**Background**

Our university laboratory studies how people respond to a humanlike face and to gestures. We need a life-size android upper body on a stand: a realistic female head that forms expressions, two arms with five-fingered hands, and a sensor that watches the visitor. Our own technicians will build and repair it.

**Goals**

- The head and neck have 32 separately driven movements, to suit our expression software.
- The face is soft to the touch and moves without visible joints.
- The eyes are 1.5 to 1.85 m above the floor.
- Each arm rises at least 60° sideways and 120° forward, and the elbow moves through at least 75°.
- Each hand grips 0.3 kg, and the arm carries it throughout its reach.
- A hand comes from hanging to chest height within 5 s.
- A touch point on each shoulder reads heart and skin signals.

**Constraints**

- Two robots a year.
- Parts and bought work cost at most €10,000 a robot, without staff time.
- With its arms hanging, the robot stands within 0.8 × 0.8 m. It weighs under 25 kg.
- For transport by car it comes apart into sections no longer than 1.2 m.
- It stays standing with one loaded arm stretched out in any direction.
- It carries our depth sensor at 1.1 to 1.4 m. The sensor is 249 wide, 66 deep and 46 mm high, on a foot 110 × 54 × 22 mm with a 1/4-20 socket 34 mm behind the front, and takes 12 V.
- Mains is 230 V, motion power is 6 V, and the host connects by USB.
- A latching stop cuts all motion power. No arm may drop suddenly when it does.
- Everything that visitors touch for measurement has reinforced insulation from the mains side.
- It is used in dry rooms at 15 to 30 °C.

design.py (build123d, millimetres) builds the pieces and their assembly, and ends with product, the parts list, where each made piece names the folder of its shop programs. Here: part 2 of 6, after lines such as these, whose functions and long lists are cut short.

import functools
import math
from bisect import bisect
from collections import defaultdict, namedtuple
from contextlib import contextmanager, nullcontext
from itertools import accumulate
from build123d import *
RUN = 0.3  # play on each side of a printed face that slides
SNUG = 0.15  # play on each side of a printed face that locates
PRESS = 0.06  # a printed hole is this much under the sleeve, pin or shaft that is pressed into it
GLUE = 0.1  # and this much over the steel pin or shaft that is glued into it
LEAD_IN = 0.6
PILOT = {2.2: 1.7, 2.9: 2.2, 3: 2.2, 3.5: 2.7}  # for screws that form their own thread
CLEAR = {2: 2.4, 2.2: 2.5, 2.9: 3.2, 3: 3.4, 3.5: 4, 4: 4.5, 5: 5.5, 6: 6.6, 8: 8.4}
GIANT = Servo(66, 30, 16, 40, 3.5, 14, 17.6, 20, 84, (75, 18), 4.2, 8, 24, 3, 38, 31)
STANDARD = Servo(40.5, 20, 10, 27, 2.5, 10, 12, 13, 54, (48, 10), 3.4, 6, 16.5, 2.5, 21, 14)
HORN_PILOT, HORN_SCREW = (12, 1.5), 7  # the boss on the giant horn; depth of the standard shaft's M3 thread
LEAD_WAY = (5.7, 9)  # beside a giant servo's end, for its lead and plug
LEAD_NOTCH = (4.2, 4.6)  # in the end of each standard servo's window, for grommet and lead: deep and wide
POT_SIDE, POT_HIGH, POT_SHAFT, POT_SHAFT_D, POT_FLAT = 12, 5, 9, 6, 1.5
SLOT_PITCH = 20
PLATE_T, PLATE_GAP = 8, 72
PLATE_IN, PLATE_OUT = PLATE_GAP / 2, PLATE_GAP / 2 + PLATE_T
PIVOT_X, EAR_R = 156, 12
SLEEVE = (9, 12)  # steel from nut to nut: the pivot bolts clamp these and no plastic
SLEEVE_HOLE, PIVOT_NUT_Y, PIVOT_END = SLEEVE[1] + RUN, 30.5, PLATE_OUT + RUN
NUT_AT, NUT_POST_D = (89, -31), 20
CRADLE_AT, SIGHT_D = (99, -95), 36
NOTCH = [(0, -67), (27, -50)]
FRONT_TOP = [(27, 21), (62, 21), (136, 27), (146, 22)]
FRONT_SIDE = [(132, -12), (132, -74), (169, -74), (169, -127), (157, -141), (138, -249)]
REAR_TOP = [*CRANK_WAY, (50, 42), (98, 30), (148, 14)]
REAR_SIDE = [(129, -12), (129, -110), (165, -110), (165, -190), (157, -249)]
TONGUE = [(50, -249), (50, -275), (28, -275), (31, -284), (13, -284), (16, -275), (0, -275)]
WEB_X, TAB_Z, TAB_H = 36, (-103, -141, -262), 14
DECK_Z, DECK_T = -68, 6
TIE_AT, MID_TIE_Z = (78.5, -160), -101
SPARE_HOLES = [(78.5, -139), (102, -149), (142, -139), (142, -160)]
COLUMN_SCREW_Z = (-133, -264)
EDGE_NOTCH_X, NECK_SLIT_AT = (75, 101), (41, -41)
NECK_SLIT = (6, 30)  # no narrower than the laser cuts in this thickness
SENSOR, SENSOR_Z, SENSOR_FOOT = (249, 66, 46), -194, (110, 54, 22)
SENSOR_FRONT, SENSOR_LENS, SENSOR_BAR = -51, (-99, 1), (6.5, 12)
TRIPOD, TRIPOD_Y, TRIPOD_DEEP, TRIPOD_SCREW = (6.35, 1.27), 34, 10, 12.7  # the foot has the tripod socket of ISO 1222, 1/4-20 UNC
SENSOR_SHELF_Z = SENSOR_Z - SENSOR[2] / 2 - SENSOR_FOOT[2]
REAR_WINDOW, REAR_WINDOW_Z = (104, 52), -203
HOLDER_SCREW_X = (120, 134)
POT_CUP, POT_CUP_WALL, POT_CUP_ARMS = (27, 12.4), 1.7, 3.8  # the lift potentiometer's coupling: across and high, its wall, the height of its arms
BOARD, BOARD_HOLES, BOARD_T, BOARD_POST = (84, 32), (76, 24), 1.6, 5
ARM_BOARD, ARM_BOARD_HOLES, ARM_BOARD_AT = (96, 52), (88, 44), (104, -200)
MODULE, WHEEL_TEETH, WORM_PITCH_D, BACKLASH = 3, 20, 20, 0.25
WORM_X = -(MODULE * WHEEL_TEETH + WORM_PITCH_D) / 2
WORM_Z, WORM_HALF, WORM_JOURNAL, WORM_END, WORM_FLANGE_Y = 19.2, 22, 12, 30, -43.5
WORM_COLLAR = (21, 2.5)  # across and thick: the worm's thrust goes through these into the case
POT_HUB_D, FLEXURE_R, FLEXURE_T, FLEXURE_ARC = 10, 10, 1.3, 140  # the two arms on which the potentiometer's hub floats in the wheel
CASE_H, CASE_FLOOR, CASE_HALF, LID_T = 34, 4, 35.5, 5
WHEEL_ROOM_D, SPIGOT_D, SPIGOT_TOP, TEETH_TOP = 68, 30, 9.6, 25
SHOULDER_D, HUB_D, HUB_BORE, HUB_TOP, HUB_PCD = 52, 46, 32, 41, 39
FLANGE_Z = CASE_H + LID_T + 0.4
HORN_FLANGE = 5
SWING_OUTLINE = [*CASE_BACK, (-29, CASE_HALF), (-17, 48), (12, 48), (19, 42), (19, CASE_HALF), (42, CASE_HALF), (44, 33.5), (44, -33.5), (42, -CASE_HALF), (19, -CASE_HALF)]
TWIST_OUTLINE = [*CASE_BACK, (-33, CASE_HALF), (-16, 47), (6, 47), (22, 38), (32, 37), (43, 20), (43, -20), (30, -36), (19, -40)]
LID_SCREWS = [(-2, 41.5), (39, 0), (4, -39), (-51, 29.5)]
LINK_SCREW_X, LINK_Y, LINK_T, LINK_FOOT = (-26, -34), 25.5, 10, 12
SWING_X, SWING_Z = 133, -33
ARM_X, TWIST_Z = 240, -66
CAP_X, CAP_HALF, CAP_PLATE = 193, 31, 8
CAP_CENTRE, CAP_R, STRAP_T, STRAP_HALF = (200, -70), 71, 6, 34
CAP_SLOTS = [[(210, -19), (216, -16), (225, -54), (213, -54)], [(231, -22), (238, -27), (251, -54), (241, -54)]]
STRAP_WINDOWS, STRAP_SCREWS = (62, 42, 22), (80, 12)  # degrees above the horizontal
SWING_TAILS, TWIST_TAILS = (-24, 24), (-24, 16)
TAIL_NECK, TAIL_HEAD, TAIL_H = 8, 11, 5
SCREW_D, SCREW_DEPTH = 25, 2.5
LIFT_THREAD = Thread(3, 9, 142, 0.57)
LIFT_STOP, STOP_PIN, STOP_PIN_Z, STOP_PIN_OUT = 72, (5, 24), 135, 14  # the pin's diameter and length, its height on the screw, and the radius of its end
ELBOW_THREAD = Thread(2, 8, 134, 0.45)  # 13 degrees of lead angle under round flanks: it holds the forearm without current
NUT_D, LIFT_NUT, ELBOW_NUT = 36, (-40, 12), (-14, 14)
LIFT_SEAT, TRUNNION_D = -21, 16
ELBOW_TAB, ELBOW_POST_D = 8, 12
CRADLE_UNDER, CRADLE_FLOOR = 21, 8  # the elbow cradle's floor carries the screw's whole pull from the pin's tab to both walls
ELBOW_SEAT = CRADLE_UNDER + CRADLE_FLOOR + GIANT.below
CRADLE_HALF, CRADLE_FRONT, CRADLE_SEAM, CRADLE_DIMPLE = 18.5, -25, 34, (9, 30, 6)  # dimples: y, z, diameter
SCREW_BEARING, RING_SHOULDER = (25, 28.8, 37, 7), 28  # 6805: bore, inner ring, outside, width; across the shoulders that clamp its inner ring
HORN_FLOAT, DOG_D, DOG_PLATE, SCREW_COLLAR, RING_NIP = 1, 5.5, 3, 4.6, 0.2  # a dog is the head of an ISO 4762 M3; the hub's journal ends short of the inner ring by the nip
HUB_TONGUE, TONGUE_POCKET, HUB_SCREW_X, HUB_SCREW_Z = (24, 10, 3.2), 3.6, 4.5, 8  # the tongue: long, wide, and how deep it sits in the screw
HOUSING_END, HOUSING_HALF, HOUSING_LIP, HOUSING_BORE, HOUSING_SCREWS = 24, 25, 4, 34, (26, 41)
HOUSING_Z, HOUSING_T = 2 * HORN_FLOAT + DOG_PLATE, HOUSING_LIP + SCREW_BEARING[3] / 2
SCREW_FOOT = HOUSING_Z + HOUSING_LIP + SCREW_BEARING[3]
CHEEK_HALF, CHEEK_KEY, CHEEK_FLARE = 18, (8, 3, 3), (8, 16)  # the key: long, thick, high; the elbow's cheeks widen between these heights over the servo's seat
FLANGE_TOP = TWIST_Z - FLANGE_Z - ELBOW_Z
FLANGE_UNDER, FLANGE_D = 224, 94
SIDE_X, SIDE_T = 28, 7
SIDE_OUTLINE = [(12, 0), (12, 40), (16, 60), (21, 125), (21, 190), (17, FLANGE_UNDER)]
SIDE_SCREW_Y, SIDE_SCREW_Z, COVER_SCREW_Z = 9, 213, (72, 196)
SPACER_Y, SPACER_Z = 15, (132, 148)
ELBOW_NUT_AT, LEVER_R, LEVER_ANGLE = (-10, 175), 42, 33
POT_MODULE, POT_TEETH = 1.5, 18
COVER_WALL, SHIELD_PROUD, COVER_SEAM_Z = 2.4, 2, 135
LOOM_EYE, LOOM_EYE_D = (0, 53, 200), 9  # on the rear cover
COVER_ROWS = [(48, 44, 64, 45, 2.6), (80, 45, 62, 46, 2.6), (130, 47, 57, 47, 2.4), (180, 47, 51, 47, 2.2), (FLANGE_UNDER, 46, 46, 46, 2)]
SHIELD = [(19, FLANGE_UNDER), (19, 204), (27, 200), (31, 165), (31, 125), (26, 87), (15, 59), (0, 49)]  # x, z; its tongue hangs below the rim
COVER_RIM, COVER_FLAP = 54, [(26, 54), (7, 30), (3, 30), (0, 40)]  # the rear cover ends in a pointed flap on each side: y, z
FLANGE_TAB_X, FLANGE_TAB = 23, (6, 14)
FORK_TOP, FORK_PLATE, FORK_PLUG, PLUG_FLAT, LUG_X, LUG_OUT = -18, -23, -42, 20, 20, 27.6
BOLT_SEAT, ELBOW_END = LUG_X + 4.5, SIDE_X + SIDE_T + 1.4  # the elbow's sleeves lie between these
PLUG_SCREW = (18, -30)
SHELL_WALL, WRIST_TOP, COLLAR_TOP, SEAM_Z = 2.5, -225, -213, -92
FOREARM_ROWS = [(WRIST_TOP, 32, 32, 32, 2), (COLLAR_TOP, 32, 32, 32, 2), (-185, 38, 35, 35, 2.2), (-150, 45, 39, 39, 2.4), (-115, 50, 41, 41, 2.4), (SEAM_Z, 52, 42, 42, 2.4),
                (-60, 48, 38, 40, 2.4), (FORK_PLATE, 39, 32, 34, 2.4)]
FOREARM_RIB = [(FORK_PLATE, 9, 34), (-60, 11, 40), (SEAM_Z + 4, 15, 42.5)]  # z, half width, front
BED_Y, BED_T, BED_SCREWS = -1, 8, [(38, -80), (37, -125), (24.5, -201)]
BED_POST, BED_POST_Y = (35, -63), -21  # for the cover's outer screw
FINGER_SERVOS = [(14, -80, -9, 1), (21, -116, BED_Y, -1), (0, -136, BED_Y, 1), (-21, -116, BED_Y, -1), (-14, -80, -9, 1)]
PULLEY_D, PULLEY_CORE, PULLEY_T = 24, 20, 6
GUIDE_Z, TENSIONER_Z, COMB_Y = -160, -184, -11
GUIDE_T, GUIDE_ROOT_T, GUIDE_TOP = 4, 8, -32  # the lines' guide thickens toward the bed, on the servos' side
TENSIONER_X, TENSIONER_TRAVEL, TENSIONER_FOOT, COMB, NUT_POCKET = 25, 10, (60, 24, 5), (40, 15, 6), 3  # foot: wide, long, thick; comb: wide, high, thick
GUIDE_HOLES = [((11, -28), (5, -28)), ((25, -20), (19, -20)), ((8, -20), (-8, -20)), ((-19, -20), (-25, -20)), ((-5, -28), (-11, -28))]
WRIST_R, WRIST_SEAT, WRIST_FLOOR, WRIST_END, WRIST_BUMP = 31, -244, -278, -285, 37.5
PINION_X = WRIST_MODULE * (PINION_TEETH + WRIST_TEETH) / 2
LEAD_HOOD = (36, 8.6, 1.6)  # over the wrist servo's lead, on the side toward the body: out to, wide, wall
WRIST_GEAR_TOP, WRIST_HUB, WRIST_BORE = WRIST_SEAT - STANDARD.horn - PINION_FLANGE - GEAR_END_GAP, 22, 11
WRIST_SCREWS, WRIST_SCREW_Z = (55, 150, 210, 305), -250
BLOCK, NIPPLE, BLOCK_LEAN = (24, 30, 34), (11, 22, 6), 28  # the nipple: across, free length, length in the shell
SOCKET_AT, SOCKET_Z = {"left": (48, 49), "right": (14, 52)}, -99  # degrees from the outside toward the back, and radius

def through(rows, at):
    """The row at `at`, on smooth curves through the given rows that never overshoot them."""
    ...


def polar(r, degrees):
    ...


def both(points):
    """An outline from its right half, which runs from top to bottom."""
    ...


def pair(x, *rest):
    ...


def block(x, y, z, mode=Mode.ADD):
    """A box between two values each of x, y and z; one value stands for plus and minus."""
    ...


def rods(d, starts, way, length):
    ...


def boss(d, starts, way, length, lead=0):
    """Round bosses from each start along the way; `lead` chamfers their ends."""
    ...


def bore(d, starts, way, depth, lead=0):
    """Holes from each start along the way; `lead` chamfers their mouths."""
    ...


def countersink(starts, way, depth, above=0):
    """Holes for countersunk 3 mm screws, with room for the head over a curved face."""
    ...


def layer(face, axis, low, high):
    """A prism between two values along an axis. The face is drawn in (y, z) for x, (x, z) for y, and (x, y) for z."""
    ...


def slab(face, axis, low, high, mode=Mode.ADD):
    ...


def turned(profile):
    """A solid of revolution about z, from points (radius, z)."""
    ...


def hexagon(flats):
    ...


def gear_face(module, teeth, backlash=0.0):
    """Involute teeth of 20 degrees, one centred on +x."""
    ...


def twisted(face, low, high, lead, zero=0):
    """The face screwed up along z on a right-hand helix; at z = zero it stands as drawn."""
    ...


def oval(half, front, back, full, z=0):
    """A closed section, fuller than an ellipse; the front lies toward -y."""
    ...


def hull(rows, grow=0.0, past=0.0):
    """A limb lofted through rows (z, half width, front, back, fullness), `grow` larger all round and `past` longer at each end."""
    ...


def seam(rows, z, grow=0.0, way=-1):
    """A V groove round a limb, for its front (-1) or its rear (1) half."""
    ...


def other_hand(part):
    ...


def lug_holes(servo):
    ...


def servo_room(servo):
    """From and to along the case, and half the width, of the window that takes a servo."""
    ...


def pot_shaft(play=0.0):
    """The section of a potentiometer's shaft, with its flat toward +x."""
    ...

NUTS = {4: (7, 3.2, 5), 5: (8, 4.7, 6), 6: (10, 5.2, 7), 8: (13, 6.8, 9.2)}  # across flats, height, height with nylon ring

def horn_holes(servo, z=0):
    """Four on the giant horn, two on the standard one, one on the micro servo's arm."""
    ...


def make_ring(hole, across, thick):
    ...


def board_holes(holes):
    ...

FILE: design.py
# ---- Chest. The plates are drawn flat: their y is the chest's z

def chest_outline(top, side):
    with BuildSketch() as sketch:
        Polygon(*both([*NOTCH, *top, (PIVOT_X + 9, 7), (PIVOT_X, -EAR_R), *side, *TONGUE])[::-1], align=None)
        with Locations(pair(PIVOT_X, 0)):
            Circle(EAR_R)
            Circle(SLEEVE_HOLE / 2, mode=Mode.SUBTRACT)
        with Locations(pair(*NUT_AT)):
            Circle(NUT_POST_D / 2, mode=Mode.SUBTRACT)
        with Locations([at for z in TAB_Z for at in pair(WEB_X, z)]):
            Rectangle(PLATE_T + 0.2, TAB_H + 0.2, mode=Mode.SUBTRACT)
        with Locations(pair(WEB_X, DECK_Z - DECK_T / 2)):
            Rectangle(PLATE_T + 0.2, DECK_T + 0.2, mode=Mode.SUBTRACT)
        with Locations(*pair(*TIE_AT), (0, MID_TIE_Z)):
            Circle(CLEAR[6] / 2, mode=Mode.SUBTRACT)
    return sketch.sketch


def make_front_plate():
    with BuildPart() as part:
        with BuildSketch():
            add(chest_outline(FRONT_TOP, FRONT_SIDE))
            with Locations(pair(*CRADLE_AT)):
                Circle(SIGHT_D / 2, mode=Mode.SUBTRACT)
            with Locations([at for hole in (*SPARE_HOLES, *((SLOT_PITCH, z) for z in COLUMN_SCREW_Z)) for at in pair(*hole)]):
                Circle(4, mode=Mode.SUBTRACT)
            with Locations((0, SENSOR_Z)):
                Rectangle(SENSOR[0] + 2, SENSOR[2] + 1, mode=Mode.SUBTRACT)
            with Locations((0, SENSOR_SHELF_Z - 0.5)):
                Rectangle(SENSOR_FOOT[0] + 2, SENSOR_FOOT[2] + 1, align=(Align.CENTER, Align.MIN), mode=Mode.SUBTRACT)
            with Locations([at for x in EDGE_NOTCH_X for at in pair(x, FRONT_SIDE[-1][1])]):
                Rectangle(10, 10, mode=Mode.SUBTRACT)
            with Locations(pair(*NECK_SLIT_AT)):
                Rectangle(*NECK_SLIT, mode=Mode.SUBTRACT)
            with Locations((0, -251)):
                SlotOverall(12, 6, mode=Mode.SUBTRACT)
        extrude(amount=PLATE_T)
    return part.part


def rear_pilots():
    boards = [(s * ARM_BOARD_AT[0] + x, ARM_BOARD_AT[1] + z) for s in (1, -1) for x, z in board_holes(ARM_BOARD_HOLES)]
    return [*boards, *(at for x in HOLDER_SCREW_X for at in pair(x, 0))]


def make_rear_plate():
    with BuildPart() as part:
        with BuildSketch():
            add(chest_outline(REAR_TOP, REAR_SIDE))
            with Locations([at for z in COLUMN_SCREW_Z for at in pair(SLOT_PITCH, z)]):
                Circle(3, mode=Mode.SUBTRACT)
            with Locations((0, REAR_WINDOW_Z)):
                Rectangle(*REAR_WINDOW, mode=Mode.SUBTRACT)
            with Locations(pair(60, -130)):
                Circle(9, mode=Mode.SUBTRACT)  # cable ways
            with Locations(rear_pilots()):
                Circle(PILOT[2.9] / 2, mode=Mode.SUBTRACT)
        extrude(amount=PLATE_T)
    return part.part


def make_web():
    """Drawn flat: its x is the chest's y."""
    top, low = DECK_Z - DECK_T, TONGUE[1][1]
    with BuildPart() as part:
        with BuildSketch():
            with Locations((0, (top + low) / 2)):
                Rectangle(PLATE_GAP, top - low)
            with Locations([(0, z) for z in TAB_Z]):
                Rectangle(2 * PLATE_OUT, TAB_H)
            with Locations((SENSOR_FRONT + SENSOR[1] + 1, SENSOR_SHELF_Z - DECK_T)):
                Rectangle(PLATE_GAP, SENSOR[2] + SENSOR_FOOT[2] + DECK_T + 1, align=(Align.MAX, Align.MIN), mode=Mode.SUBTRACT)
            with Locations((0, -122)):
                Circle(12, mode=Mode.SUBTRACT)  # cable way
            with Locations((STANDARD.width / 2, top)):
                Rectangle(PLATE_GAP, 4, align=(Align.MAX, Align.CENTER), mode=Mode.SUBTRACT)  # way in for the tips of the turn servo's screws
        extrude(amount=PLATE_T)
    return part.part


def make_sensor_shelf():
    """It lies under the sensor's foot and hooks round both webs"""
    back = SENSOR_FRONT + SENSOR[1]
    with BuildPart() as part:
        with BuildSketch():
            with Locations((0, -PLATE_IN)):
                Rectangle(SENSOR_FOOT[0], PLATE_GAP, align=(Align.CENTER, Align.MIN))
            with Locations((0, back + 0.8)):
                Rectangle(2 * WEB_X + PLATE_T + 0.2, 30, align=(Align.CENTER, Align.MIN), mode=Mode.SUBTRACT)
            with Locations((0, SENSOR_FRONT + TRIPOD_Y)):
                Circle(3.5, mode=Mode.SUBTRACT)
        extrude(amount=DECK_T)
    return part.part


def make_tie_spacer():
    return make_ring(7, 10, PLATE_GAP)


def make_pivot_sleeve():
    return make_ring(*SLEEVE, PIVOT_END - PIVOT_NUT_Y)


def make_elbow_sleeve():
    return make_ring(*SLEEVE, ELBOW_END - BOLT_SEAT)


def make_board_spacer():
    return make_ring(3.2, 6, BOARD_POST)


def make_pot_holder():
    """Origin: on the shoulder pivot, in the rear plate's back; +x points to the chest's middle."""
    holes = [(PIVOT_X - x, 0, 0) for x in HOLDER_SCREW_X]
    with BuildPart() as part:
        block((POT_CUP[0] / 2 + 1.5, 44), 9, (0, 22))
        block((-9, POT_CUP[0] / 2 + 1.5), 9, (15, 22))
        fillet(part.edges().filter_by(Axis.Z).group_by(Axis.X)[0] + part.edges().filter_by(Axis.Z).group_by(Axis.X)[-1], 3)
        block(POT_SIDE / 2 + 0.1, POT_SIDE / 2 + 0.1, (22 - POT_HIGH, 22), Mode.SUBTRACT)
        bore(POT_SHAFT_D + 1, [(0, 0, 15)], (0, 0, 1), 2)
        bore(CLEAR[2.9], holes, (0, 0, 1), 6)
        bore(6.5, [(x, y, 6) for x, y, _ in holes], (0, 0, 1), 16)
    return part.part


def make_pot_coupling():
    """A cup that is pushed on the head of the rear pivot bolt. The potentiometer's hub floats in it on the same two arms as in a worm wheel, so the pivot's play does not load it."""
    (across, high), flats = POT_CUP, NUTS[8][0]
    rim, arms, neck = across / 2 - POT_CUP_WALL, high - POT_CUP_ARMS, flats / 2 - 0.5
    with BuildPart() as part:
        add(turned([(neck, 0), (9.5, 0), (across / 2, 5), (across / 2, high), (rim, high), (rim, arms), (neck, arms - rim + neck)]))
        slab(hexagon(flats - PRESS), "z", 0, high, Mode.SUBTRACT)
        slab(flexure_face(rim), "z", arms, high)
    return part.part


# ---- Screw drive

def screw_lead(thread):
    return thread.starts * thread.pitch


def screw_thread(thread, low, high, play=0.0):
    """A rounded thread between two heights; at z = 0 one crest lies on +x."""
    mean, quarter = (SCREW_D - SCREW_DEPTH) / 2 + play, 90 / thread.starts
    section = Face(Wire([Edge.make_three_point_arc(polar(mean, (2 * k - 1) * quarter), polar(mean + SCREW_DEPTH / 2 * (-1) ** k, 2 * k * quarter), polar(mean, (2 * k + 1) * quarter))
                         for k in range(2 * thread.starts)]))
    return twisted(section, low, high, screw_lead(thread))


def horn_flange():
    """The foot of a worm: it is centred on the giant horn's boss, and four M3 screws hold it"""
    boss(GIANT.horn_d, [(0, 0, 0)], (0, 0, 1), HORN_FLANGE)
    bore(HORN_PILOT[0] + 2 * SNUG, [(0, 0, 0)], (0, 0, 1), HORN_PILOT[1] + 0.3, lead=0.4)
    bore(CLEAR[3], horn_holes(GIANT), (0, 0, 1), HORN_FLANGE)


def hub_tongue(play=0.0):
    """The section of the tongue by which the hub centres and turns its screw."""
    long, wide, _ = HUB_TONGUE
    with BuildSketch() as sketch:
        Circle(long / 2 + play)
        Rectangle(2 * long, wide + 2 * play, mode=Mode.INTERSECT)
    return sketch.sketch


def drive_screw(thread):
    floor = SCREW_FOOT + TONGUE_POCKET
    with BuildPart() as part:
        boss(RING_SHOULDER, [(0, 0, SCREW_FOOT)], (0, 0, 1), SCREW_COLLAR)
        add(screw_thread(thread, floor, thread.length))
        slab(hub_tongue(SNUG), "z", SCREW_FOOT, floor, Mode.SUBTRACT)
        with Locations(pair(HUB_SCREW_X, 0, floor)):
            Box(PILOT[3.5], HUB_TONGUE[1] + 2 * SNUG, 0.8, mode=Mode.SUBTRACT)  # the pocket's roof is bridged in straight strips beside the holes
        bore(PILOT[3.5], pair(HUB_SCREW_X, 0, floor), (0, 0, 1), 15)
    return part.part


def make_screw_hub():
    """Origin: on the horn's face. Two screws draw the lead screw on to it, and clamp the bearing's inner ring between them."""
    ring, end, top = HOUSING_Z + HOUSING_LIP, SCREW_FOOT - RING_NIP, SCREW_FOOT + HUB_TONGUE[2]
    with BuildPart() as part:
        boss(GIANT.horn_d, [(0, 0, HORN_FLOAT)], (0, 0, 1), DOG_PLATE)
        with BuildSketch(Plane.XY.offset(HORN_FLOAT)):
            with PolarLocations(GIANT.horn_pcd / 2 + DOG_D / 2, 4):
                SlotCenterToCenter(DOG_D, DOG_D + 2 * RUN)
        extrude(amount=DOG_PLATE, mode=Mode.SUBTRACT)
        boss(RING_SHOULDER, [(0, 0, HORN_FLOAT + DOG_PLATE)], (0, 0, 1), ring - HORN_FLOAT - DOG_PLATE)
        boss(SCREW_BEARING[0] + PRESS, [(0, 0, ring)], (0, 0, 1), end - ring, lead=0.4)
        slab(hub_tongue(), "z", end, top)
        chamfer(part.edges().group_by(Axis.Z)[-1], 0.3)
        bore(HORN_PILOT[0] + 2 * HORN_FLOAT, [(0, 0, HORN_FLOAT)], (0, 0, 1), HORN_PILOT[1] + RUN)
        bore(7.5, pair(HUB_SCREW_X, 0, HORN_FLOAT), (0, 0, 1), HUB_SCREW_Z - HORN_FLOAT)
        bore(CLEAR[3.5], pair(HUB_SCREW_X, 0, HUB_SCREW_Z), (0, 0, 1), top - HUB_SCREW_Z)
    return part.part


def housing_screws(z):
    return [(x, y, z) for x, y in board_holes(HOUSING_SCREWS)]


def make_bearing_housing():
    """One of two like halves, which close on the bearing's outer ring from below and from above. Origin: in its outer face."""
    long, thick, _ = CHEEK_KEY
    with BuildPart() as part:
        block(HOUSING_END, HOUSING_HALF, (0, HOUSING_T))
        chamfer(part.edges().filter_by(Axis.Z), HOUSING_END - CHEEK_HALF)
        bore(HOUSING_BORE, [(0, 0, 0)], (0, 0, 1), HOUSING_LIP)
        bore(SCREW_BEARING[2] - PRESS, [(0, 0, HOUSING_T)], (0, 0, -1), HOUSING_T - HOUSING_LIP, lead=0.4)
        bore(CLEAR[3.5], housing_screws(0), (0, 0, 1), HOUSING_T)
        for way, in pair(1):
            block(long / 2 + SNUG, (way * (HOUSING_HALF - thick - SNUG), way * HOUSING_HALF), (0, HOUSING_T), Mode.SUBTRACT)
    return part.part


def stop_pin_seat():
    """At the pin's inner end; z runs out through the middle of a groove."""
    out = Vector(polar(1, 360 * STOP_PIN_Z / screw_lead(LIFT_THREAD) + 180 / LIFT_THREAD.starts))
    return Plane(out * (STOP_PIN_OUT - STOP_PIN[1]) + Z * STOP_PIN_Z, x_dir=Z, z_dir=out)


def make_drive_screw():
    seat = stop_pin_seat()
    with BuildPart() as part:
        add(drive_screw(LIFT_THREAD))
        bore(STOP_PIN[0] + SNUG, [seat.origin], seat.z_dir, STOP_PIN[1])
    return part.part


def make_elbow_screw():
    return drive_screw(ELBOW_THREAD)


def nut_body(thread, span, shoulder, post_d, post_end):
    """A nut along z that swivels on two posts along y."""
    boss(NUT_D, [(0, 0, span[0])], (0, 0, 1), span[1] - span[0])
    block(post_d / 2 + 2, shoulder, (span[0] if span[0] > -20 else -span[1], span[1]))
    for way, in pair(1):
        boss(post_d - 2 * RUN, [(0, way * shoulder, 0)], (0, way, 0), post_end - shoulder, lead=LEAD_IN)
    add(screw_thread(thread, span[0] - 1, span[1] + 1, 0.45), mode=Mode.SUBTRACT)
    for end, way in zip(span, (1, -1)):
        bore(SCREW_D - 2 * SCREW_DEPTH, [(0, 0, end)], (0, 0, way), 1, lead=SCREW_DEPTH + 1)


def lift_levers():
    """From the shoulder's pivot to the nut's posts and to the cradle's trunnions, in the chest's x and z."""
    return Vector(NUT_AT) - Vector(PIVOT_X, 0), Vector(CRADLE_AT) - Vector(PIVOT_X, 0)


def make_lift_nut():
    """The screw's pin runs down a counterbore and lands on its floor."""
    nut, trunnion = lift_levers()
    landing = LIFT_SEAT + GIANT.horn + STOP_PIN_Z - STOP_PIN[0] / 2 - (trunnion.rotate(Axis.Z, LIFT_STOP) - nut).length
    with BuildPart() as part:
        nut_body(LIFT_THREAD, LIFT_NUT, PLATE_IN - RUN, NUT_POST_D, PLATE_OUT)
        bore(2 * STOP_PIN_OUT + 4 * RUN, [(0, 0, LIFT_NUT[1])], (0, 0, -1), LIFT_NUT[1] - landing, lead=1)
    return part.part

def make_elbow_nut():
    with BuildPart() as part:
        nut_body(ELBOW_THREAD, ELBOW_NUT, SIDE_X - RUN, ELBOW_POST_D, SIDE_X + SIDE_T)
    return part.part


def servo_frame(seat, half, thick):
    """The frame under a giant servo's lugs."""
    slab([(CRADLE_FRONT, -13), (-19, -half), (54, -half), (60, -13), (60, 13), (54, half), (-19, half), (CRADLE_FRONT, 13)], "z", seat - thick, seat)


def servo_seat(seat, low, through):
    """The servo's window, and the way for its lead, which is open from the seat down to `through`."""
    (near, _), _ = room = servo_room(GIANT)
    block(*room, (low, seat), Mode.SUBTRACT)
    block((near - LEAD_WAY[0], near), LEAD_WAY[1] / 2, (through, seat), Mode.SUBTRACT)
    bore(PILOT[3.5], [(x, y, seat) for x, y in lug_holes(GIANT)], (0, 0, -1), 11)


def bearing_cheeks(seat, half):
    """Two cheeks that rise beside the servo and its horn, and carry the bearing's housing on a key and two screws each"""
    top, inner, (long, thick, high) = seat + GIANT.horn + HOUSING_Z, servo_room(GIANT)[1], CHEEK_KEY
    flare = [(half, seat + CHEEK_FLARE[0]), (HOUSING_HALF, seat + CHEEK_FLARE[1])] if half < HOUSING_HALF else []
    for way, in pair(1):
        slab([(way * y, z) for y, z in ((inner, seat), (half, seat), *flare, (max(half, HOUSING_HALF), top), (inner, top))], "x", -CHEEK_HALF, CHEEK_HALF)
        key = Solid.make_box(long, thick, high, Plane(origin=(-long / 2, way * (HOUSING_HALF - thick / 2) - thick / 2, top)))
        add(key.chamfer(LEAD_IN, None, key.edges().group_by(Axis.Z)[-1]))
    bore(GIANT.horn_d + HORN_FLOAT, [(0, 0, top)], (0, 0, -1), HOUSING_Z + GIANT.horn_t + 2 * HORN_FLOAT, lead=LEAD_IN)
    bore(PILOT[3.5], housing_screws(top), (0, 0, -1), 12)


def make_lift_cradle():
    """Origin: on its trunnions; the screw stands along z."""
    half = LINK_Y - RUN
    with BuildPart() as part:
        servo_frame(LIFT_SEAT, half, 11)
        bearing_cheeks(LIFT_SEAT, half)
        for way, in pair(1):
            boss(TRUNNION_D - 2 * RUN, [(0, way * half, 0)], (0, way, 0), LINK_T + RUN, lead=LEAD_IN)
        servo_seat(LIFT_SEAT, LIFT_SEAT - 11, LIFT_SEAT - 11)
    return part.part


def make_elbow_cradle():
    """Origin: on its pin in the forearm; the screw stands along z."""
    floor = ELBOW_SEAT - GIANT.below
    with BuildPart() as part:
        servo_frame(ELBOW_SEAT, CRADLE_HALF, 11)
        bearing_cheeks(ELBOW_SEAT, CRADLE_HALF)
        slab([(CRADLE_FRONT, CRADLE_UNDER), (14, CRADLE_UNDER), (50, ELBOW_SEAT - 11), (CRADLE_FRONT, ELBOW_SEAT - 11)], "y", -CRADLE_HALF, CRADLE_HALF)
        for way, in pair(1):
            slab([(CRADLE_FRONT, way * 13), (-19, way * CRADLE_HALF), (CRADLE_FRONT, way * CRADLE_HALF)], "z", 0, ELBOW_SEAT, Mode.SUBTRACT)
        slab([(-6, 0), (6, 0), (6, CRADLE_UNDER), (-12, CRADLE_UNDER)], "y", -ELBOW_TAB / 2, ELBOW_TAB / 2)
        boss(12, [(0, -ELBOW_TAB / 2, 0)], (0, 1, 0), ELBOW_TAB)
        bore(4.4, [(0, -ELBOW_TAB / 2, 0)], (0, 1, 0), ELBOW_TAB)
        servo_seat(ELBOW_SEAT, floor - RUN, CRADLE_UNDER)
        block((CRADLE_FRONT, CRADLE_FRONT + 0.6), CRADLE_HALF, (CRADLE_SEAM - 0.4, CRADLE_SEAM + 0.4), Mode.SUBTRACT)
        bore(CRADLE_DIMPLE[2], [(CRADLE_FRONT, y, CRADLE_DIMPLE[1]) for y, in pair(CRADLE_DIMPLE[0])], (1, 0, 0), 3)
    return part.part


def make_shoulder_link():
    """It joins the swing case to the lift cradle. Drawn flat, from the shoulder pivot."""
    eye, foot = (CRADLE_AT[0] - PIVOT_X, CRADLE_AT[1]), SWING_X - PIVOT_X
    with BuildPart() as part:
        with BuildSketch():
            Polygon((foot, -54), (foot - LINK_FOOT, -54), (foot - LINK_FOOT, -72), (eye[0] - 4, eye[1] + 15), (eye[0] + 6, eye[1] - 15), (foot, -92), align=None)
            with Locations(eye):
                Circle(17)
                Circle(TRUNNION_D / 2, mode=Mode.SUBTRACT)
        extrude(amount=LINK_T)
        bore(CLEAR[3.5], [(foot, SWING_Z + x, LINK_T / 2) for x in LINK_SCREW_X], (-1, 0, 0), LINK_FOOT)
    return part.part


# ---- Worm gearbox

def make_worm():
    """Origin: on the servo's horn, which has no centre screw here and floats on its spline."""
    pitch, middle, threaded = math.pi * MODULE, -WORM_FLANGE_Y, WORM_HALF - WORM_COLLAR[1]
    tip, root = WORM_PITCH_D / 2 + MODULE, WORM_PITCH_D / 2 - 1.25 * MODULE
    half = lambda r: 360 / pitch * ((pitch / 2 - BACKLASH) / 2 - (r - WORM_PITCH_D / 2) * math.tan(math.radians(20)))
    flanks = [[polar(r, 180 + side * half(r)) for r in (root + (tip - root) * k / 8 for k in range(9))] for side in (1, -1)]
    section = Face(Wire([*map(Edge.make_spline, ([Vector(p) for p in flank] for flank in flanks)), Edge.make_three_point_arc(flanks[0][0], (root, 0), flanks[1][0]),
                         Edge.make_three_point_arc(flanks[0][-1], (-tip, 0), flanks[1][-1])]))
    with BuildPart() as part:
        horn_flange()
        boss(WORM_JOURNAL, [(0, 0, HORN_FLANGE)], (0, 0, 1), middle - WORM_HALF - HORN_FLANGE)
        add(twisted(section, middle - threaded, middle + threaded, pitch, middle))
        boss(WORM_COLLAR[0], [(0, 0, middle - WORM_HALF), (0, 0, middle + threaded)], (0, 0, 1), WORM_COLLAR[1])
        boss(WORM_JOURNAL, [(0, 0, middle + WORM_HALF)], (0, 0, 1), WORM_END - WORM_HALF, lead=LEAD_IN)
    return part.part


def wheel_lead():
    return math.pi * WHEEL_TEETH * WORM_PITCH_D


def hub_screws(z):
    return [(*polar(HUB_PCD / 2, 45 + 90 * k), z) for k in range(4)]


def flexure_face(rim):
    """The potentiometer's hub on two curved arms: stiff in turning, but soft sideways, so that the joint's own bearings take the load."""
    with BuildSketch() as sketch:
        Circle(POT_HUB_D / 2)
        for start in (0, 180):
            SlotArc(Edge.make_circle(FLEXURE_R, start_angle=start, end_angle=start + FLEXURE_ARC), FLEXURE_T)
            for angle, r in ((start, POT_HUB_D / 2 - 1), (start + FLEXURE_ARC, rim)):
                SlotArc(Edge.make_line(polar(r, angle), polar(FLEXURE_R, angle)), 2 * FLEXURE_T)
        add(pot_shaft(-PRESS / 2), mode=Mode.SUBTRACT)
    return sketch.sketch


def make_worm_wheel():
    with BuildPart() as part:
        add(twisted(gear_face(MODULE, WHEEL_TEETH, 0.15), CASE_FLOOR + RUN, TEETH_TOP, wheel_lead(), WORM_Z))
        boss(SHOULDER_D, [(0, 0, TEETH_TOP)], (0, 0, 1), CASE_H - RUN - TEETH_TOP)
        boss(HUB_D, [(0, 0, CASE_H - RUN)], (0, 0, 1), HUB_TOP - CASE_H + RUN, lead=LEAD_IN)
        bore(SPIGOT_D + 2 * RUN, [(0, 0, CASE_FLOOR + RUN)], (0, 0, 1), WORM_Z, lead=LEAD_IN)
        bore(HUB_BORE, [(0, 0, HUB_TOP)], (0, 0, -1), HUB_TOP - POT_HIGH - POT_SHAFT)
        slab(flexure_face(HUB_BORE / 2), "z", SPIGOT_TOP + 2 * RUN, POT_HIGH + POT_SHAFT)
        bore(PILOT[3.5], hub_screws(HUB_TOP), (0, 0, -1), 16)
    return part.part


def gear_servo_y():
    return WORM_FLANGE_Y - GIANT.horn


def gear_case(outline):
    """Floor, walls, the worm's seats, the servo's posts and the potentiometer's pocket."""
    post, (near, far) = gear_servo_y() + GIANT.lug, servo_room(GIANT)[0]
    slab(outline, "z", 0, CASE_H)
    rim, behind = WORM_X - GIANT.horn_d / 2 - 0.6, WORM_FLANGE_Y - GIANT.horn_t - 4
    slab([(-57, -20), (-66, -29), (-66, post), (WORM_X + near, post), (WORM_X + near, behind), (rim, behind), (rim, -CASE_HALF), (-57, -CASE_HALF)], "z", 0, 32)
    block((WORM_X + far, 19), (post, -44), (0, 32))
    bore(WHEEL_ROOM_D, [(0, 0, CASE_FLOOR)], (0, 0, 1), CASE_H)
    trough = WORM_PITCH_D + 2 * MODULE + 2
    for d, span in ((trough, (-WORM_HALF - SNUG, WORM_HALF + SNUG)), (WORM_JOURNAL + 2 * RUN, (-CASE_HALF, WORM_END + 1))):
        bore(d, [(WORM_X, span[0], WORM_Z)], (0, 1, 0), span[1] - span[0])
        block((WORM_X - d / 2, WORM_X + d / 2), span, (WORM_Z, CASE_H), Mode.SUBTRACT)
    block((WORM_X, WORM_X / 2), WORM_HALF + SNUG, (WORM_Z - trough / 2, CASE_H), Mode.SUBTRACT)  # the trough is open toward the wheel
    boss(SPIGOT_D, [(0, 0, CASE_FLOOR)], (0, 0, 1), SPIGOT_TOP - CASE_FLOOR, lead=LEAD_IN)
    block(POT_SIDE / 2 + 0.1, POT_SIDE / 2 + 0.1, (0, POT_HIGH), Mode.SUBTRACT)
    bore(POT_SHAFT_D + 1, [(0, 0, 0)], (0, 0, 1), SPIGOT_TOP)
    block((-12, -9), (-50, -30), (CASE_FLOOR, SPIGOT_TOP + 0.8), Mode.SUBTRACT)  # grease way
    bore(PILOT[3], [(x, y, CASE_H) for x, y in LID_SCREWS], (0, 0, -1), 13)
    bore(PILOT[3.5], [(WORM_X + x, post, WORM_Z + y) for x, y in lug_holes(GIANT)], (0, 1, 0), 11)


def make_left_swing_case():
    pivot_x, pivot_z, flats = -SWING_Z, PIVOT_X - SWING_X, NUTS[8][0] + 2 * SNUG
    with BuildPart() as part:
        gear_case(SWING_OUTLINE)
        for way, in pair(1):
            bore(CLEAR[8], [(pivot_x, way * CASE_HALF, pivot_z)], (0, -way, 0), 19)
            bore(SLEEVE[1] - PRESS, [(pivot_x, way * CASE_HALF, pivot_z)], (0, -way, 0), CASE_HALF - PIVOT_NUT_Y, lead=0.3)
            slot = [(pivot_x + x, pivot_z + z) for z, x in hexagon(flats)[2:5]] + [(pivot_x - flats / 2, CASE_H), (pivot_x + flats / 2, CASE_H)]
            slab(slot, "y", *sorted((way * (PIVOT_NUT_Y - 7), way * PIVOT_NUT_Y)), Mode.SUBTRACT)
            block((pivot_x - CLEAR[8], pivot_x), (way * (CASE_HALF - 19), way * (CASE_HALF - 15)), (pivot_z - 3, pivot_z + 3), Mode.SUBTRACT)  # the bolt's hole ends in the wheel's room
        bore(PILOT[3.5], [(x, y, 0) for x in LINK_SCREW_X for y, in pair(LINK_Y + LINK_T / 2)], (0, 0, 1), 11)
    return part.part


def make_right_swing_case():
    return other_hand(make_left_swing_case())


def dovetail(middle, foot, way, play=0.0):
    """The section of a dovetail that stands on `foot` and points `way`: (across, along)."""
    flank = [(TAIL_NECK / 2 + play, 0), (TAIL_NECK / 2 + play, 1), (TAIL_HEAD / 2 + play, TAIL_H - 1.4), (TAIL_HEAD / 2 + play, TAIL_H + 2 * play)]
    return [(middle + across, foot + way * high) for across, high in both(flank)]


def dovetails(middles, foot, way):
    """Rails along y for both shoulder plates, with a wider middle that they stop on."""
    for x in middles:
        slab(dovetail(x, foot, way), "y", -CAP_HALF, CAP_HALF)
        block((x - TAIL_HEAD / 2 - 2, x + TAIL_HEAD / 2 + 2), CAP_HALF - CAP_PLATE, (foot, foot + way * TAIL_H))


def make_left_twist_case():
    with BuildPart() as part:
        gear_case(TWIST_OUTLINE)
        dovetails(TWIST_TAILS, 0, -1)
    return part.part


def make_right_twist_case():
    return other_hand(make_left_twist_case())


def gear_lid(outline):
    with BuildPart() as part:
        slab(outline, "z", CASE_H, CASE_H + LID_T)
        for span in ((-CASE_HALF, -WORM_HALF - 1), (WORM_HALF + 1, WORM_END)):
            block((WORM_X - WORM_JOURNAL / 2 - SNUG, WORM_X + WORM_JOURNAL / 2 + SNUG), span, (WORM_Z + WORM_JOURNAL / 2 + RUN, CASE_H))
        bore(HUB_D + 2 * RUN, [(0, 0, CASE_H)], (0, 0, 1), LID_T, lead=LEAD_IN)
        countersink([(x, y, CASE_H + LID_T) for x, y in LID_SCREWS], (0, 0, -1), LID_T)
    return part.part


def make_left_swing_lid():
    return gear_lid(SWING_OUTLINE)


def make_right_swing_lid():
    return other_hand(gear_lid(SWING_OUTLINE))


def make_left_twist_lid():
    return gear_lid(TWIST_OUTLINE)


def make_right_twist_lid():
    return other_hand(gear_lid(TWIST_OUTLINE))


def make_swing_flange():
    end = CAP_X - SWING_X
    with BuildPart() as part:
        slab([polar(33.5, 15 + 30 * k) for k in range(12)], "z", FLANGE_Z, end - 5)
        block(32.5, CAP_HALF, (end - 5, end))
        dovetails(SWING_TAILS, end, 1)
        bore(HUB_D + 2 * SNUG, [(0, 0, FLANGE_Z)], (0, 0, 1), HUB_TOP - FLANGE_Z)
        bore(22, [(0, 0, FLANGE_Z)], (0, 0, 1), 30)
        bore(CLEAR[3.5], hub_screws(HUB_TOP), (0, 0, 1), 5)
        bore(7.5, hub_screws(HUB_TOP + 5), (0, 0, 1), 22)
        for angle, in pair(120):
            bore(5, [(*polar(33, angle), 50)], (*polar(-1, angle), 0), 5)
    return part.part


def cap_point(r, angle):
    return CAP_CENTRE[0] + polar(r, angle)[0], CAP_CENTRE[1] + polar(r, angle)[1]


def cap_face(r):
    """The shoulder cap's front view out to a radius, in the chest's x and z."""
    with BuildSketch() as sketch:
        with Locations(CAP_CENTRE):
            Circle(r)
        with Locations((CAP_X, TWIST_Z)):
            Rectangle(100, 100, align=Align.MIN, mode=Mode.INTERSECT)
    return sketch.sketch


def make_shoulder_plate():
    """Drawn flat, in the chest's x and z."""
    with BuildPart() as part:
        extrude(cap_face(CAP_R), amount=CAP_PLATE, dir=(0, 0, 1))
        block((CAP_X, CAP_X + SNUG), CAP_R, (0, CAP_PLATE), Mode.SUBTRACT)
        slots = [(slot := Face(Wire.make_polygon(corners))).fillet_2d(1.5, slot.vertices()) for corners in CAP_SLOTS]
        for outline in (*slots, *(dovetail(ARM_X + x, TWIST_Z, 1, 0.1) for x in TWIST_TAILS), *([p[::-1] for p in dovetail(SWING_Z + z, CAP_X, 1, 0.1)] for z in SWING_TAILS)):
            slab(outline, "z", 0, CAP_PLATE, Mode.SUBTRACT)
        for angle in STRAP_SCREWS:
            bore(PILOT[3], [(*cap_point(CAP_R, angle), CAP_PLATE / 2)], (*polar(-1, angle), 0), 8)
    return part.part


def make_shoulder_strap():
    with BuildPart() as part:
        extrude(cap_face(CAP_R + STRAP_T) - cap_face(CAP_R), amount=STRAP_HALF, dir=(0, 0, 1), both=True)
        chamfer([e for e in part.edges().filter_by(GeomType.CIRCLE) if e.radius > CAP_R + 1], 2)
        for angle in STRAP_WINDOWS:
            with Locations(Location((*cap_point(CAP_R, angle), 0), (0, 0, angle))):
                Box(3 * STRAP_T, 13, 20, mode=Mode.SUBTRACT)
        for angle in STRAP_SCREWS:
            countersink([(*cap_point(CAP_R + STRAP_T - 0.2, angle), z) for z, in pair(CAP_HALF - CAP_PLATE / 2)], (*polar(-1, angle), 0), STRAP_T + 1, above=1)
    return part.part


# ---- Upper arm

def flange_tabs(play=0.0):
    """The four tabs that hang from the flange's rim into the covers."""
    ring = turned([(FLANGE_D / 2 - 5 - play, FLANGE_UNDER - FLANGE_TAB[1] - play), (FLANGE_D / 2 + 20 * play, FLANGE_UNDER - FLANGE_TAB[1] - play), (FLANGE_D / 2 + 20 * play, FLANGE_UNDER + play),
                   (FLANGE_D / 2 - 5 - play, FLANGE_UNDER + play)])
    wide = FLANGE_TAB[0] + 2 * play
    return [tab for x, in pair(FLANGE_TAB_X) for tab in (ring & Solid.make_box(wide, 120, 60, Plane(origin=(x - wide / 2, -60, FLANGE_UNDER - 30)))).solids()]


def make_twist_flange():
    hub = FLANGE_TOP - (HUB_TOP - FLANGE_Z)
    with BuildPart() as part:
        boss(FLANGE_D, [(0, 0, FLANGE_UNDER)], (0, 0, 1), FLANGE_TOP - FLANGE_UNDER, lead=1)
        add(flange_tabs())
        for way, in pair(1):
            block((way * 19, way * SIDE_X), 16, (SIDE_SCREW_Z - 9, FLANGE_UNDER))
            bore(PILOT[3], [(way * SIDE_X, y, SIDE_SCREW_Z) for y, in pair(SIDE_SCREW_Y)], (-way, 0, 0), 9)
        bore(HUB_D + 2 * SNUG, [(0, 0, hub)], (0, 0, 1), 2)
        bore(HUB_BORE, [(0, 0, FLANGE_UNDER)], (0, 0, 1), 7)
        bore(CLEAR[3.5], hub_screws(FLANGE_UNDER), (0, 0, 1), 7)
    return part.part


def make_arm_side():
    """Drawn flat: its x runs up the arm, its top face is the outside."""
    pot = POT_MODULE * POT_TEETH
    beside = lambda y, levels, z: [(level, across, z) for level in levels for across, in pair(y)]
    with BuildPart() as part:
        with BuildSketch():
            Polygon(*(point[::-1] for point in both(SIDE_OUTLINE[::-1])), align=None)
            Circle(SIDE_OUTLINE[0][0])
        extrude(amount=SIDE_T)
        bore(SLEEVE_HOLE, [(0, 0, 0)], (0, 0, 1), SIDE_T, lead=LEAD_IN)
        bore(ELBOW_POST_D, beside(ELBOW_NUT_AT[0], ELBOW_NUT_AT[1:], 0), (0, 0, 1), SIDE_T, lead=LEAD_IN)
        block((pot - POT_SIDE / 2 - 0.1, pot + POT_SIDE / 2 + 0.1), POT_SIDE / 2 + 0.1, (SIDE_T - POT_HIGH, SIDE_T), Mode.SUBTRACT)
        bore(POT_SHAFT_D + 1, [(pot, 0, 0)], (0, 0, 1), SIDE_T)
        countersink([*beside(SIDE_SCREW_Y, [SIDE_SCREW_Z], SIDE_T), *beside(SPACER_Y, SPACER_Z, SIDE_T)], (0, 0, -1), SIDE_T)
        bore(PILOT[3], beside(SIDE_SCREW_Y, COVER_SCREW_Z, 0), (0, 0, 1), SIDE_T)
    return part.part


def make_arm_spacer():
    with BuildPart() as part:
        block(SIDE_X, 5, (SPACER_Z[0] - 6, SPACER_Z[1] + 6))
        for way, in pair(1):
            bore(PILOT[3], [(way * SIDE_X, 0, z) for z in SPACER_Z], (-way, 0, 0), 11)
    return part.part


def make_pot_gear():
    with BuildPart() as part:
        slab(gear_face(POT_MODULE, POT_TEETH, 0.25), "z", 0, SIDE_X - LUG_X - 0.8)
        slab(pot_shaft(GLUE / 2), "z", 0, SIDE_X, Mode.SUBTRACT)
    return part.part


def cover_screw_x():
    return SIDE_X + SIDE_T + 7


def arm_cover(way):
    """The front (-1) or rear (1) half; the front one carries the raised shield, the rear one two flaps and the eye for the loom."""
    outline = [(0, FLANGE_UNDER), (way * 80, FLANGE_UNDER), (way * 80, COVER_RIM), *(COVER_FLAP if way > 0 else [(0, COVER_RIM)])]
    past = COVER_RIM - min(z for _, z in COVER_FLAP)
    with BuildPart() as part:
        add(hull(COVER_ROWS, 0, past) & layer(outline, "x", -60, 60)[0])
        seam(COVER_ROWS, COVER_SEAM_Z, way=way)
        if way < 0:
            edge = [Vector(p) for p in both(SHIELD[2:])]
            top = [edge[-1], *(Vector(-x, z) for x, z in SHIELD[1::-1]), *(Vector(p) for p in SHIELD[:2]), edge[0]]
            shield = Face(Wire([Edge.make_spline(edge), *(Edge.make_line(a, b) for a, b in zip(top, top[1:]))]))
            add(hull(COVER_ROWS, SHIELD_PROUD, past) & layer(shield, "y", -80, 0)[0])
            seam(COVER_ROWS, COVER_SEAM_Z, SHIELD_PROUD)
        add(hull(COVER_ROWS, -COVER_WALL, past), mode=Mode.SUBTRACT)
        block(60, (way * 0.1, -way * 80), (0, 240), Mode.SUBTRACT)
        add(flange_tabs(RUN), mode=Mode.SUBTRACT)
        for side, in pair(1):
            block((side * (FLANGE_TAB_X - 3.3), side * (FLANGE_TAB_X + 3.3)), (0, way * 70), (FLANGE_UNDER - FLANGE_TAB[1] - RUN, 240), Mode.SUBTRACT)
            for z in COVER_SCREW_Z:
                block((side * (SIDE_X + SIDE_T), side * (through(COVER_ROWS, z)[0] - 1.7)), (way * 3, way * 14), (z - 6, z + 6))
            countersink([(side * cover_screw_x(), way * SIDE_SCREW_Y, z) for z in COVER_SCREW_Z], (-side, 0, 0), 7, above=7)
        if way > 0:
            boss(LOOM_EYE_D + 7, [LOOM_EYE], (0, 0, 1), 8)
            bore(LOOM_EYE_D, [LOOM_EYE], (0, 0, 1), 8)
    return part.part


def make_front_cover():
    return arm_cover(-1)


def make_rear_cover():
    return arm_cover(1)


# ---- Forearm

def lever_pin():
    return -LEVER_R * math.sin(math.radians(LEVER_ANGLE)), -LEVER_R * math.cos(math.radians(LEVER_ANGLE))


def make_elbow_fork():
    y, z = lever_pin()
    with BuildPart() as part:
        slab(Face(oval(*FOREARM_ROWS[-1][1:])), "z", FORK_PLATE, FORK_TOP)
        slab(both([(23, PLUG_FLAT), (33, 10), (33, -10), (23, -PLUG_FLAT)]), "z", FORK_PLUG, FORK_PLATE)
        block(10, (y - 5.5, 0), (FORK_PLUG, FORK_PLATE))
        for way, in pair(1):
            span = sorted((way * LUG_X, way * LUG_OUT))
            slab(gear_face(POT_MODULE, POT_TEETH, 0.25), "x", *span)
            slab([(-15, FORK_TOP), (15, FORK_TOP), (11, -4), (-11, -4)], "x", *span)
            slab(hexagon(NUTS[8][0] + 2 * SNUG), "x", *sorted((way * LUG_X, way * BOLT_SEAT)), Mode.SUBTRACT)
            bore(SLEEVE[1] - PRESS, [(way * LUG_OUT, 0, 0)], (-way, 0, 0), LUG_OUT - BOLT_SEAT, lead=0.3)
            bore(PILOT[3], pair(PLUG_SCREW[0], way * PLUG_FLAT, PLUG_SCREW[1]), (0, -way, 0), 13)
        block(ELBOW_TAB / 2 + 0.4, (-40, y + 9), (FORK_PLUG, FORK_TOP), Mode.SUBTRACT)
        bore(4 + GLUE, [(-10, y, z)], (1, 0, 0), 20)
        bore(14, [(0, 8, FORK_PLUG)], (0, 0, 1), FORK_TOP - FORK_PLUG)
    return part.part


def socket(side):
    """Where the connector block's nipple enters the shell; x points out along the nipple."""
    angle, r = SOCKET_AT[side]
    out, up = polar(1, BLOCK_LEAN)
    return Plane((*polar(r, angle), SOCKET_Z), x_dir=(*polar(out, angle), up), z_dir=(*polar(-up, angle), out))


def forearm_half(way):
    """The cover (-1) or the shell behind it (1), with the pads that lie on the elbow fork's plug."""
    with BuildPart() as part:
        add(hull(FOREARM_ROWS))
        if way < 0:
            add(Solid.make_loft([Wire.make_polygon([(x, y, z) for x, y in both([(half, -front), (half + 6, 6 - front)])]) for z, half, front in FOREARM_RIB], ruled=True))
        add(hull(FOREARM_ROWS, -SHELL_WALL, 2), mode=Mode.SUBTRACT)
        block(60, (way * 0.1, -way * 60), (-240, 0), Mode.SUBTRACT)
        for x, in pair(PLUG_SCREW[0]):
            boss(8, [(x, way * PLUG_FLAT, PLUG_SCREW[1])], (0, way, 0), 9.5)
        countersink(pair(PLUG_SCREW[0], way * (PLUG_FLAT + 9), PLUG_SCREW[1]), (0, -way, 0), 9, above=6)
        countersink([(0, way * (WRIST_R + 0.7), (WRIST_TOP + COLLAR_TOP) / 2)], (0, -way, 0), 4, above=2)
        block(PINION_X + STANDARD.nose + RUN, STANDARD.width / 2 + RUN, (WRIST_TOP, WRIST_SEAT + STANDARD.below + 1), Mode.SUBTRACT)  # room for the wrist servo's corners
        block(LEAD_HOOD[0], LEAD_HOOD[1] / 2 + SNUG, (WRIST_TOP, COLLAR_TOP + RUN), Mode.SUBTRACT)
        if way < 0:
            block(ELBOW_TAB / 2 + 0.6, (-50, -20), (-72, 0), Mode.SUBTRACT)
            add(rods(9, [in_hand(BED_POST, BED_POST_Y)], (0, -1, 0), 14)[0] & hull(FOREARM_ROWS, -1))
            countersink([in_hand(BED_POST, BED_POST_Y - 5.5)], (0, 1, 0), 6, above=8)
        else:
            for x, z in BED_SCREWS:
                ledges = [Solid.make_box(30, 10, 10, Plane(origin=(left, BED_Y + BED_T, z - 5))) for left in (x - 4, -x - 26)]
                add([ledge & hull(FOREARM_ROWS, -1) for ledge in ledges])
                bore(PILOT[2.9], pair(x, BED_Y + BED_T, z), (0, 1, 0), 10)
            bore(11, pair(26, 20, -60), (0, 1, 0), 25)  # cable ways
            for plane in (socket("left"), both_sides(socket("right"))[1]):
                add(plane * rods(NIPPLE[0] + 2 * GLUE, [(-9, 0, 0)], (1, 0, 0), 18)[0], mode=Mode.SUBTRACT)
        seam(FOREARM_ROWS, SEAM_Z, way=way)
    return part.part


def make_forearm_cover():
    return forearm_half(-1)


def make_right_forearm_cover():
    return other_hand(make_forearm_cover())


def make_forearm_shell():
    return forearm_half(1)


def tensioner_bolts(y):
    """The comb passes them at half its travel."""
    return pair(TENSIONER_X, y, TENSIONER_Z + TENSIONER_TRAVEL / 2)

def make_servo_bed():
    back, (tail_x, tail_z), face = BED_Y + BED_T, BED_SCREWS[-1], GUIDE_Z - GUIDE_T / 2
    with BuildPart() as part:
        slab(both([(27, -43), (42, -72), (42, -128), (34, face), (tail_x + 4, tail_z - 4)]), "y", BED_Y, back)
        for z in (-46.2, -93.8):
            block(24, (FINGER_SERVOS[0][2], BED_Y), (z - 3.2, z + 3.2))
        slab(both([(33, BED_Y), (28, -23), (14, GUIDE_TOP)]), "z", face, face + GUIDE_ROOT_T)
        slab([(BED_Y, face + GUIDE_ROOT_T), (GUIDE_TOP, face + GUIDE_ROOT_T), (GUIDE_TOP, face + GUIDE_T)], "x", -40, 40, Mode.SUBTRACT)
        for x, z, seat, lie in FINGER_SERVOS:
            (near, far), half = servo_room(STANDARD)
            block((x - half - 0.3, x + half + 0.3), (-10, back), (z + lie * near, z + lie * far), Mode.SUBTRACT)
            block((x - LEAD_NOTCH[1] / 2, x + LEAD_NOTCH[1] / 2), (-10, back), (z + lie * near, z + lie * (near - LEAD_NOTCH[0])), Mode.SUBTRACT)
            bore(PILOT[2.9], [(x + b, seat, z + lie * a) for a, b in lug_holes(STANDARD)], (0, 1, 0), 8)
        bore(2.4, [(x, y, face) for holes in GUIDE_HOLES for x, y in holes], (0, 0, 1), GUIDE_ROOT_T)
        bore(CLEAR[2.9], [at for x, z in BED_SCREWS for at in pair(x, BED_Y, z)], (0, 1, 0), BED_T)
        bore(CLEAR[4], tensioner_bolts(BED_Y), (0, 1, 0), BED_T)
        for x, y, z in tensioner_bolts(back - NUT_POCKET):
            slab([(x + a, z + b) for a, b in hexagon(NUTS[4][0] + 2 * SNUG)], "y", y, back, Mode.SUBTRACT)
        boss(7, pair(*in_hand(BED_POST, back)), (0, -1, 0), back - BED_POST_Y)
        bore(PILOT[3], pair(*in_hand(BED_POST, BED_POST_Y)), (0, 1, 0), 9)
    return part.part


def tensioner_x(digit, line):
    """Where a digit's closing (0) or opening (1) line passes the tensioner."""
    return 3.8 * (4.5 - 2 * digit - line)


def make_tensioner():
    """A comb that takes up what the lines stretch in use."""
    (foot_wide, foot_long, foot_thick), (wide, high, thick) = TENSIONER_FOOT, COMB
    with BuildPart() as part:
        with BuildSketch(Plane.XZ.offset(-BED_Y)):
            with Locations((0, TENSIONER_Z)):
                RectangleRounded(foot_wide, foot_long, 3)
            with Locations(pair(TENSIONER_X, TENSIONER_Z)):
                SlotCenterToCenter(TENSIONER_TRAVEL, CLEAR[4], rotation=90, mode=Mode.SUBTRACT)
        extrude(amount=foot_thick)
        section = both([(thick / 2, high), (thick / 2, foot_thick + 2), (thick / 2 + 2, foot_thick)])
        slab([(BED_Y - up, TENSIONER_Z + along) for along, up in section], "x", -wide / 2, wide / 2)
        for way, in pair(1):
            bore(2, [(tensioner_x(k, line), COMB_Y, TENSIONER_Z + way * thick / 2) for k in range(5) for line in (0, 1)], (0, 0, -way), thick / 2, lead=0.4)
    return part.part


def make_pulley():
    """Both lines leave the groove by the notch; each is drawn taut, and clamped under one of the two screws."""
    rim, core = PULLEY_D / 2, PULLEY_CORE / 2
    with BuildPart() as part:
        add(turned([(2, 0), (rim, 0), (rim, 0.8), (core, 2.8), (core, 3.2), (rim, 5.2), (rim, PULLEY_T), (2, PULLEY_T)]))
        bore(CLEAR[3], pair(STANDARD.horn_pcd / 2, 0, 0), (0, 0, 1), PULLEY_T)
        block(2, (core - 2, rim), (2.8, PULLEY_T), Mode.SUBTRACT)
    return part.part


def make_connector_block():
    """It takes the plug of the elbow's servo. Origin: on its nipple, in the shell's outside."""
    (across, free, sunk), middle = NIPPLE, (NIPPLE[1] + BLOCK[0] / 2, 0, BLOCK[2] / 4)
    with BuildPart() as part:
        with Locations(middle):
            Box(*BLOCK)
        chamfer(part.edges(), 1)
        boss(across, [(free, 0, 0)], (-1, 0, 0), free + sunk, lead=LEAD_IN)
        boss(across + 3, [(free - 3, 0, 0)], (-1, 0, 0), 7, lead=LEAD_IN)
        for way, in pair(1):
            boss(3, [(middle[0] + x, way * BLOCK[1] / 2, middle[2] + 12) for x, in pair(7)], (0, way, 0), 0.8, lead=0.4)
    return part.part


# ---- Wrist: +x points to the body

def make_wrist_housing():
    inner = WRIST_R - SHELL_WALL
    with BuildPart() as part:
        add(turned([(0, WRIST_SEAT + 7), (inner - 3, WRIST_SEAT + 7), (inner - 3, COLLAR_TOP), (inner + 0.3, COLLAR_TOP), (inner + 0.85, COLLAR_TOP - 0.6), (inner + 0.85, WRIST_TOP), (WRIST_R, WRIST_TOP),
                    (WRIST_R, WRIST_SEAT), (inner - SNUG, WRIST_SEAT), (inner - SNUG, WRIST_SCREW_Z - 5), (inner - 4, WRIST_SCREW_Z - 5), (inner - 4, WRIST_SEAT), (0, WRIST_SEAT)]))
        slab([(26, WRIST_TOP), (WRIST_BUMP, WRIST_SEAT + 5), (WRIST_BUMP, WRIST_SEAT), (26, WRIST_SEAT)], "y", -13, 13)
        (near, far), half = servo_room(STANDARD)
        block((PINION_X - far, PINION_X - near), half, (WRIST_SEAT, COLLAR_TOP), Mode.SUBTRACT)
        block((0, WRIST_R), half, (WRIST_TOP, COLLAR_TOP), Mode.SUBTRACT)
        block((0, 40), 13.5, (WRIST_SCREW_Z - 6, WRIST_SEAT), Mode.SUBTRACT)
        end, (out, wide, wall) = PINION_X - near, LEAD_HOOD
        block((end, out), wide / 2, (WRIST_SEAT, COLLAR_TOP))
        block((-inner, -FOREARM_ROWS[0][1]), wide / 2, (WRIST_TOP, COLLAR_TOP))  # a key opposite the hood; the two clock the wrist in the shell
        block((end, end + LEAD_NOTCH[0]), LEAD_NOTCH[1] / 2, (WRIST_SEAT, WRIST_TOP), Mode.SUBTRACT)
        block((end, out - wall), LEAD_NOTCH[1] / 2, (WRIST_TOP, COLLAR_TOP - wall), Mode.SUBTRACT)
        bore(PILOT[2.9], [(PINION_X - x, y, WRIST_SEAT) for x, y in lug_holes(STANDARD)], (0, 0, 1), 8)
        for y, in pair(15):
            block(9, (y - 2.5, y + 2.5), (WRIST_SEAT, WRIST_SEAT + 7), Mode.SUBTRACT)
            bore(PILOT[3], [(0, y, (WRIST_TOP + COLLAR_TOP) / 2)], (0, y, 0), 20)
        for angle in WRIST_SCREWS:
            bore(PILOT[3], [(*polar(22, angle), WRIST_SCREW_Z)], (*polar(1, angle), 0), 8)
    return part.part


def make_wrist_cap():
    inner = WRIST_R - SHELL_WALL
    with BuildPart() as part:
        add(turned([(0, WRIST_END), (WRIST_R - 3, WRIST_END), (WRIST_R - 1.5, WRIST_END + 1.5), (WRIST_R, WRIST_SCREW_Z - 6), (WRIST_R, WRIST_SEAT), (0, WRIST_SEAT)]))
        slab([(24, WRIST_SEAT), (WRIST_BUMP, WRIST_SEAT), (WRIST_BUMP, WRIST_SEAT - 10), (31, WRIST_FLOOR), (24, WRIST_END + 2)], "y", -13, 13)
        add(turned([(0, WRIST_FLOOR), (inner - 1.5, WRIST_FLOOR), (inner, WRIST_SCREW_Z - 6), (inner, WRIST_SEAT), (0, WRIST_SEAT)]), mode=Mode.SUBTRACT)
        slab([(20, WRIST_SEAT), (WRIST_BUMP - 2, WRIST_SEAT), (WRIST_BUMP - 2, WRIST_SEAT - 10), (29, WRIST_FLOOR + 2), (20, WRIST_FLOOR + 2)], "y", -11, 11, Mode.SUBTRACT)
        block((WRIST_BUMP - 3, WRIST_BUMP), 13, (WRIST_SEAT - 4, WRIST_SEAT), Mode.SUBTRACT)
        bore(WRIST_HUB + 2 * RUN, [(0, 0, WRIST_FLOOR)], (0, 0, -1), WRIST_FLOOR - WRIST_END, lead=0.4)
        for angle in WRIST_SCREWS:
            countersink([(*polar(WRIST_R - 0.3, angle), WRIST_SCREW_Z)], (*polar(-1, angle), 0), 4, above=2)
    return part.part
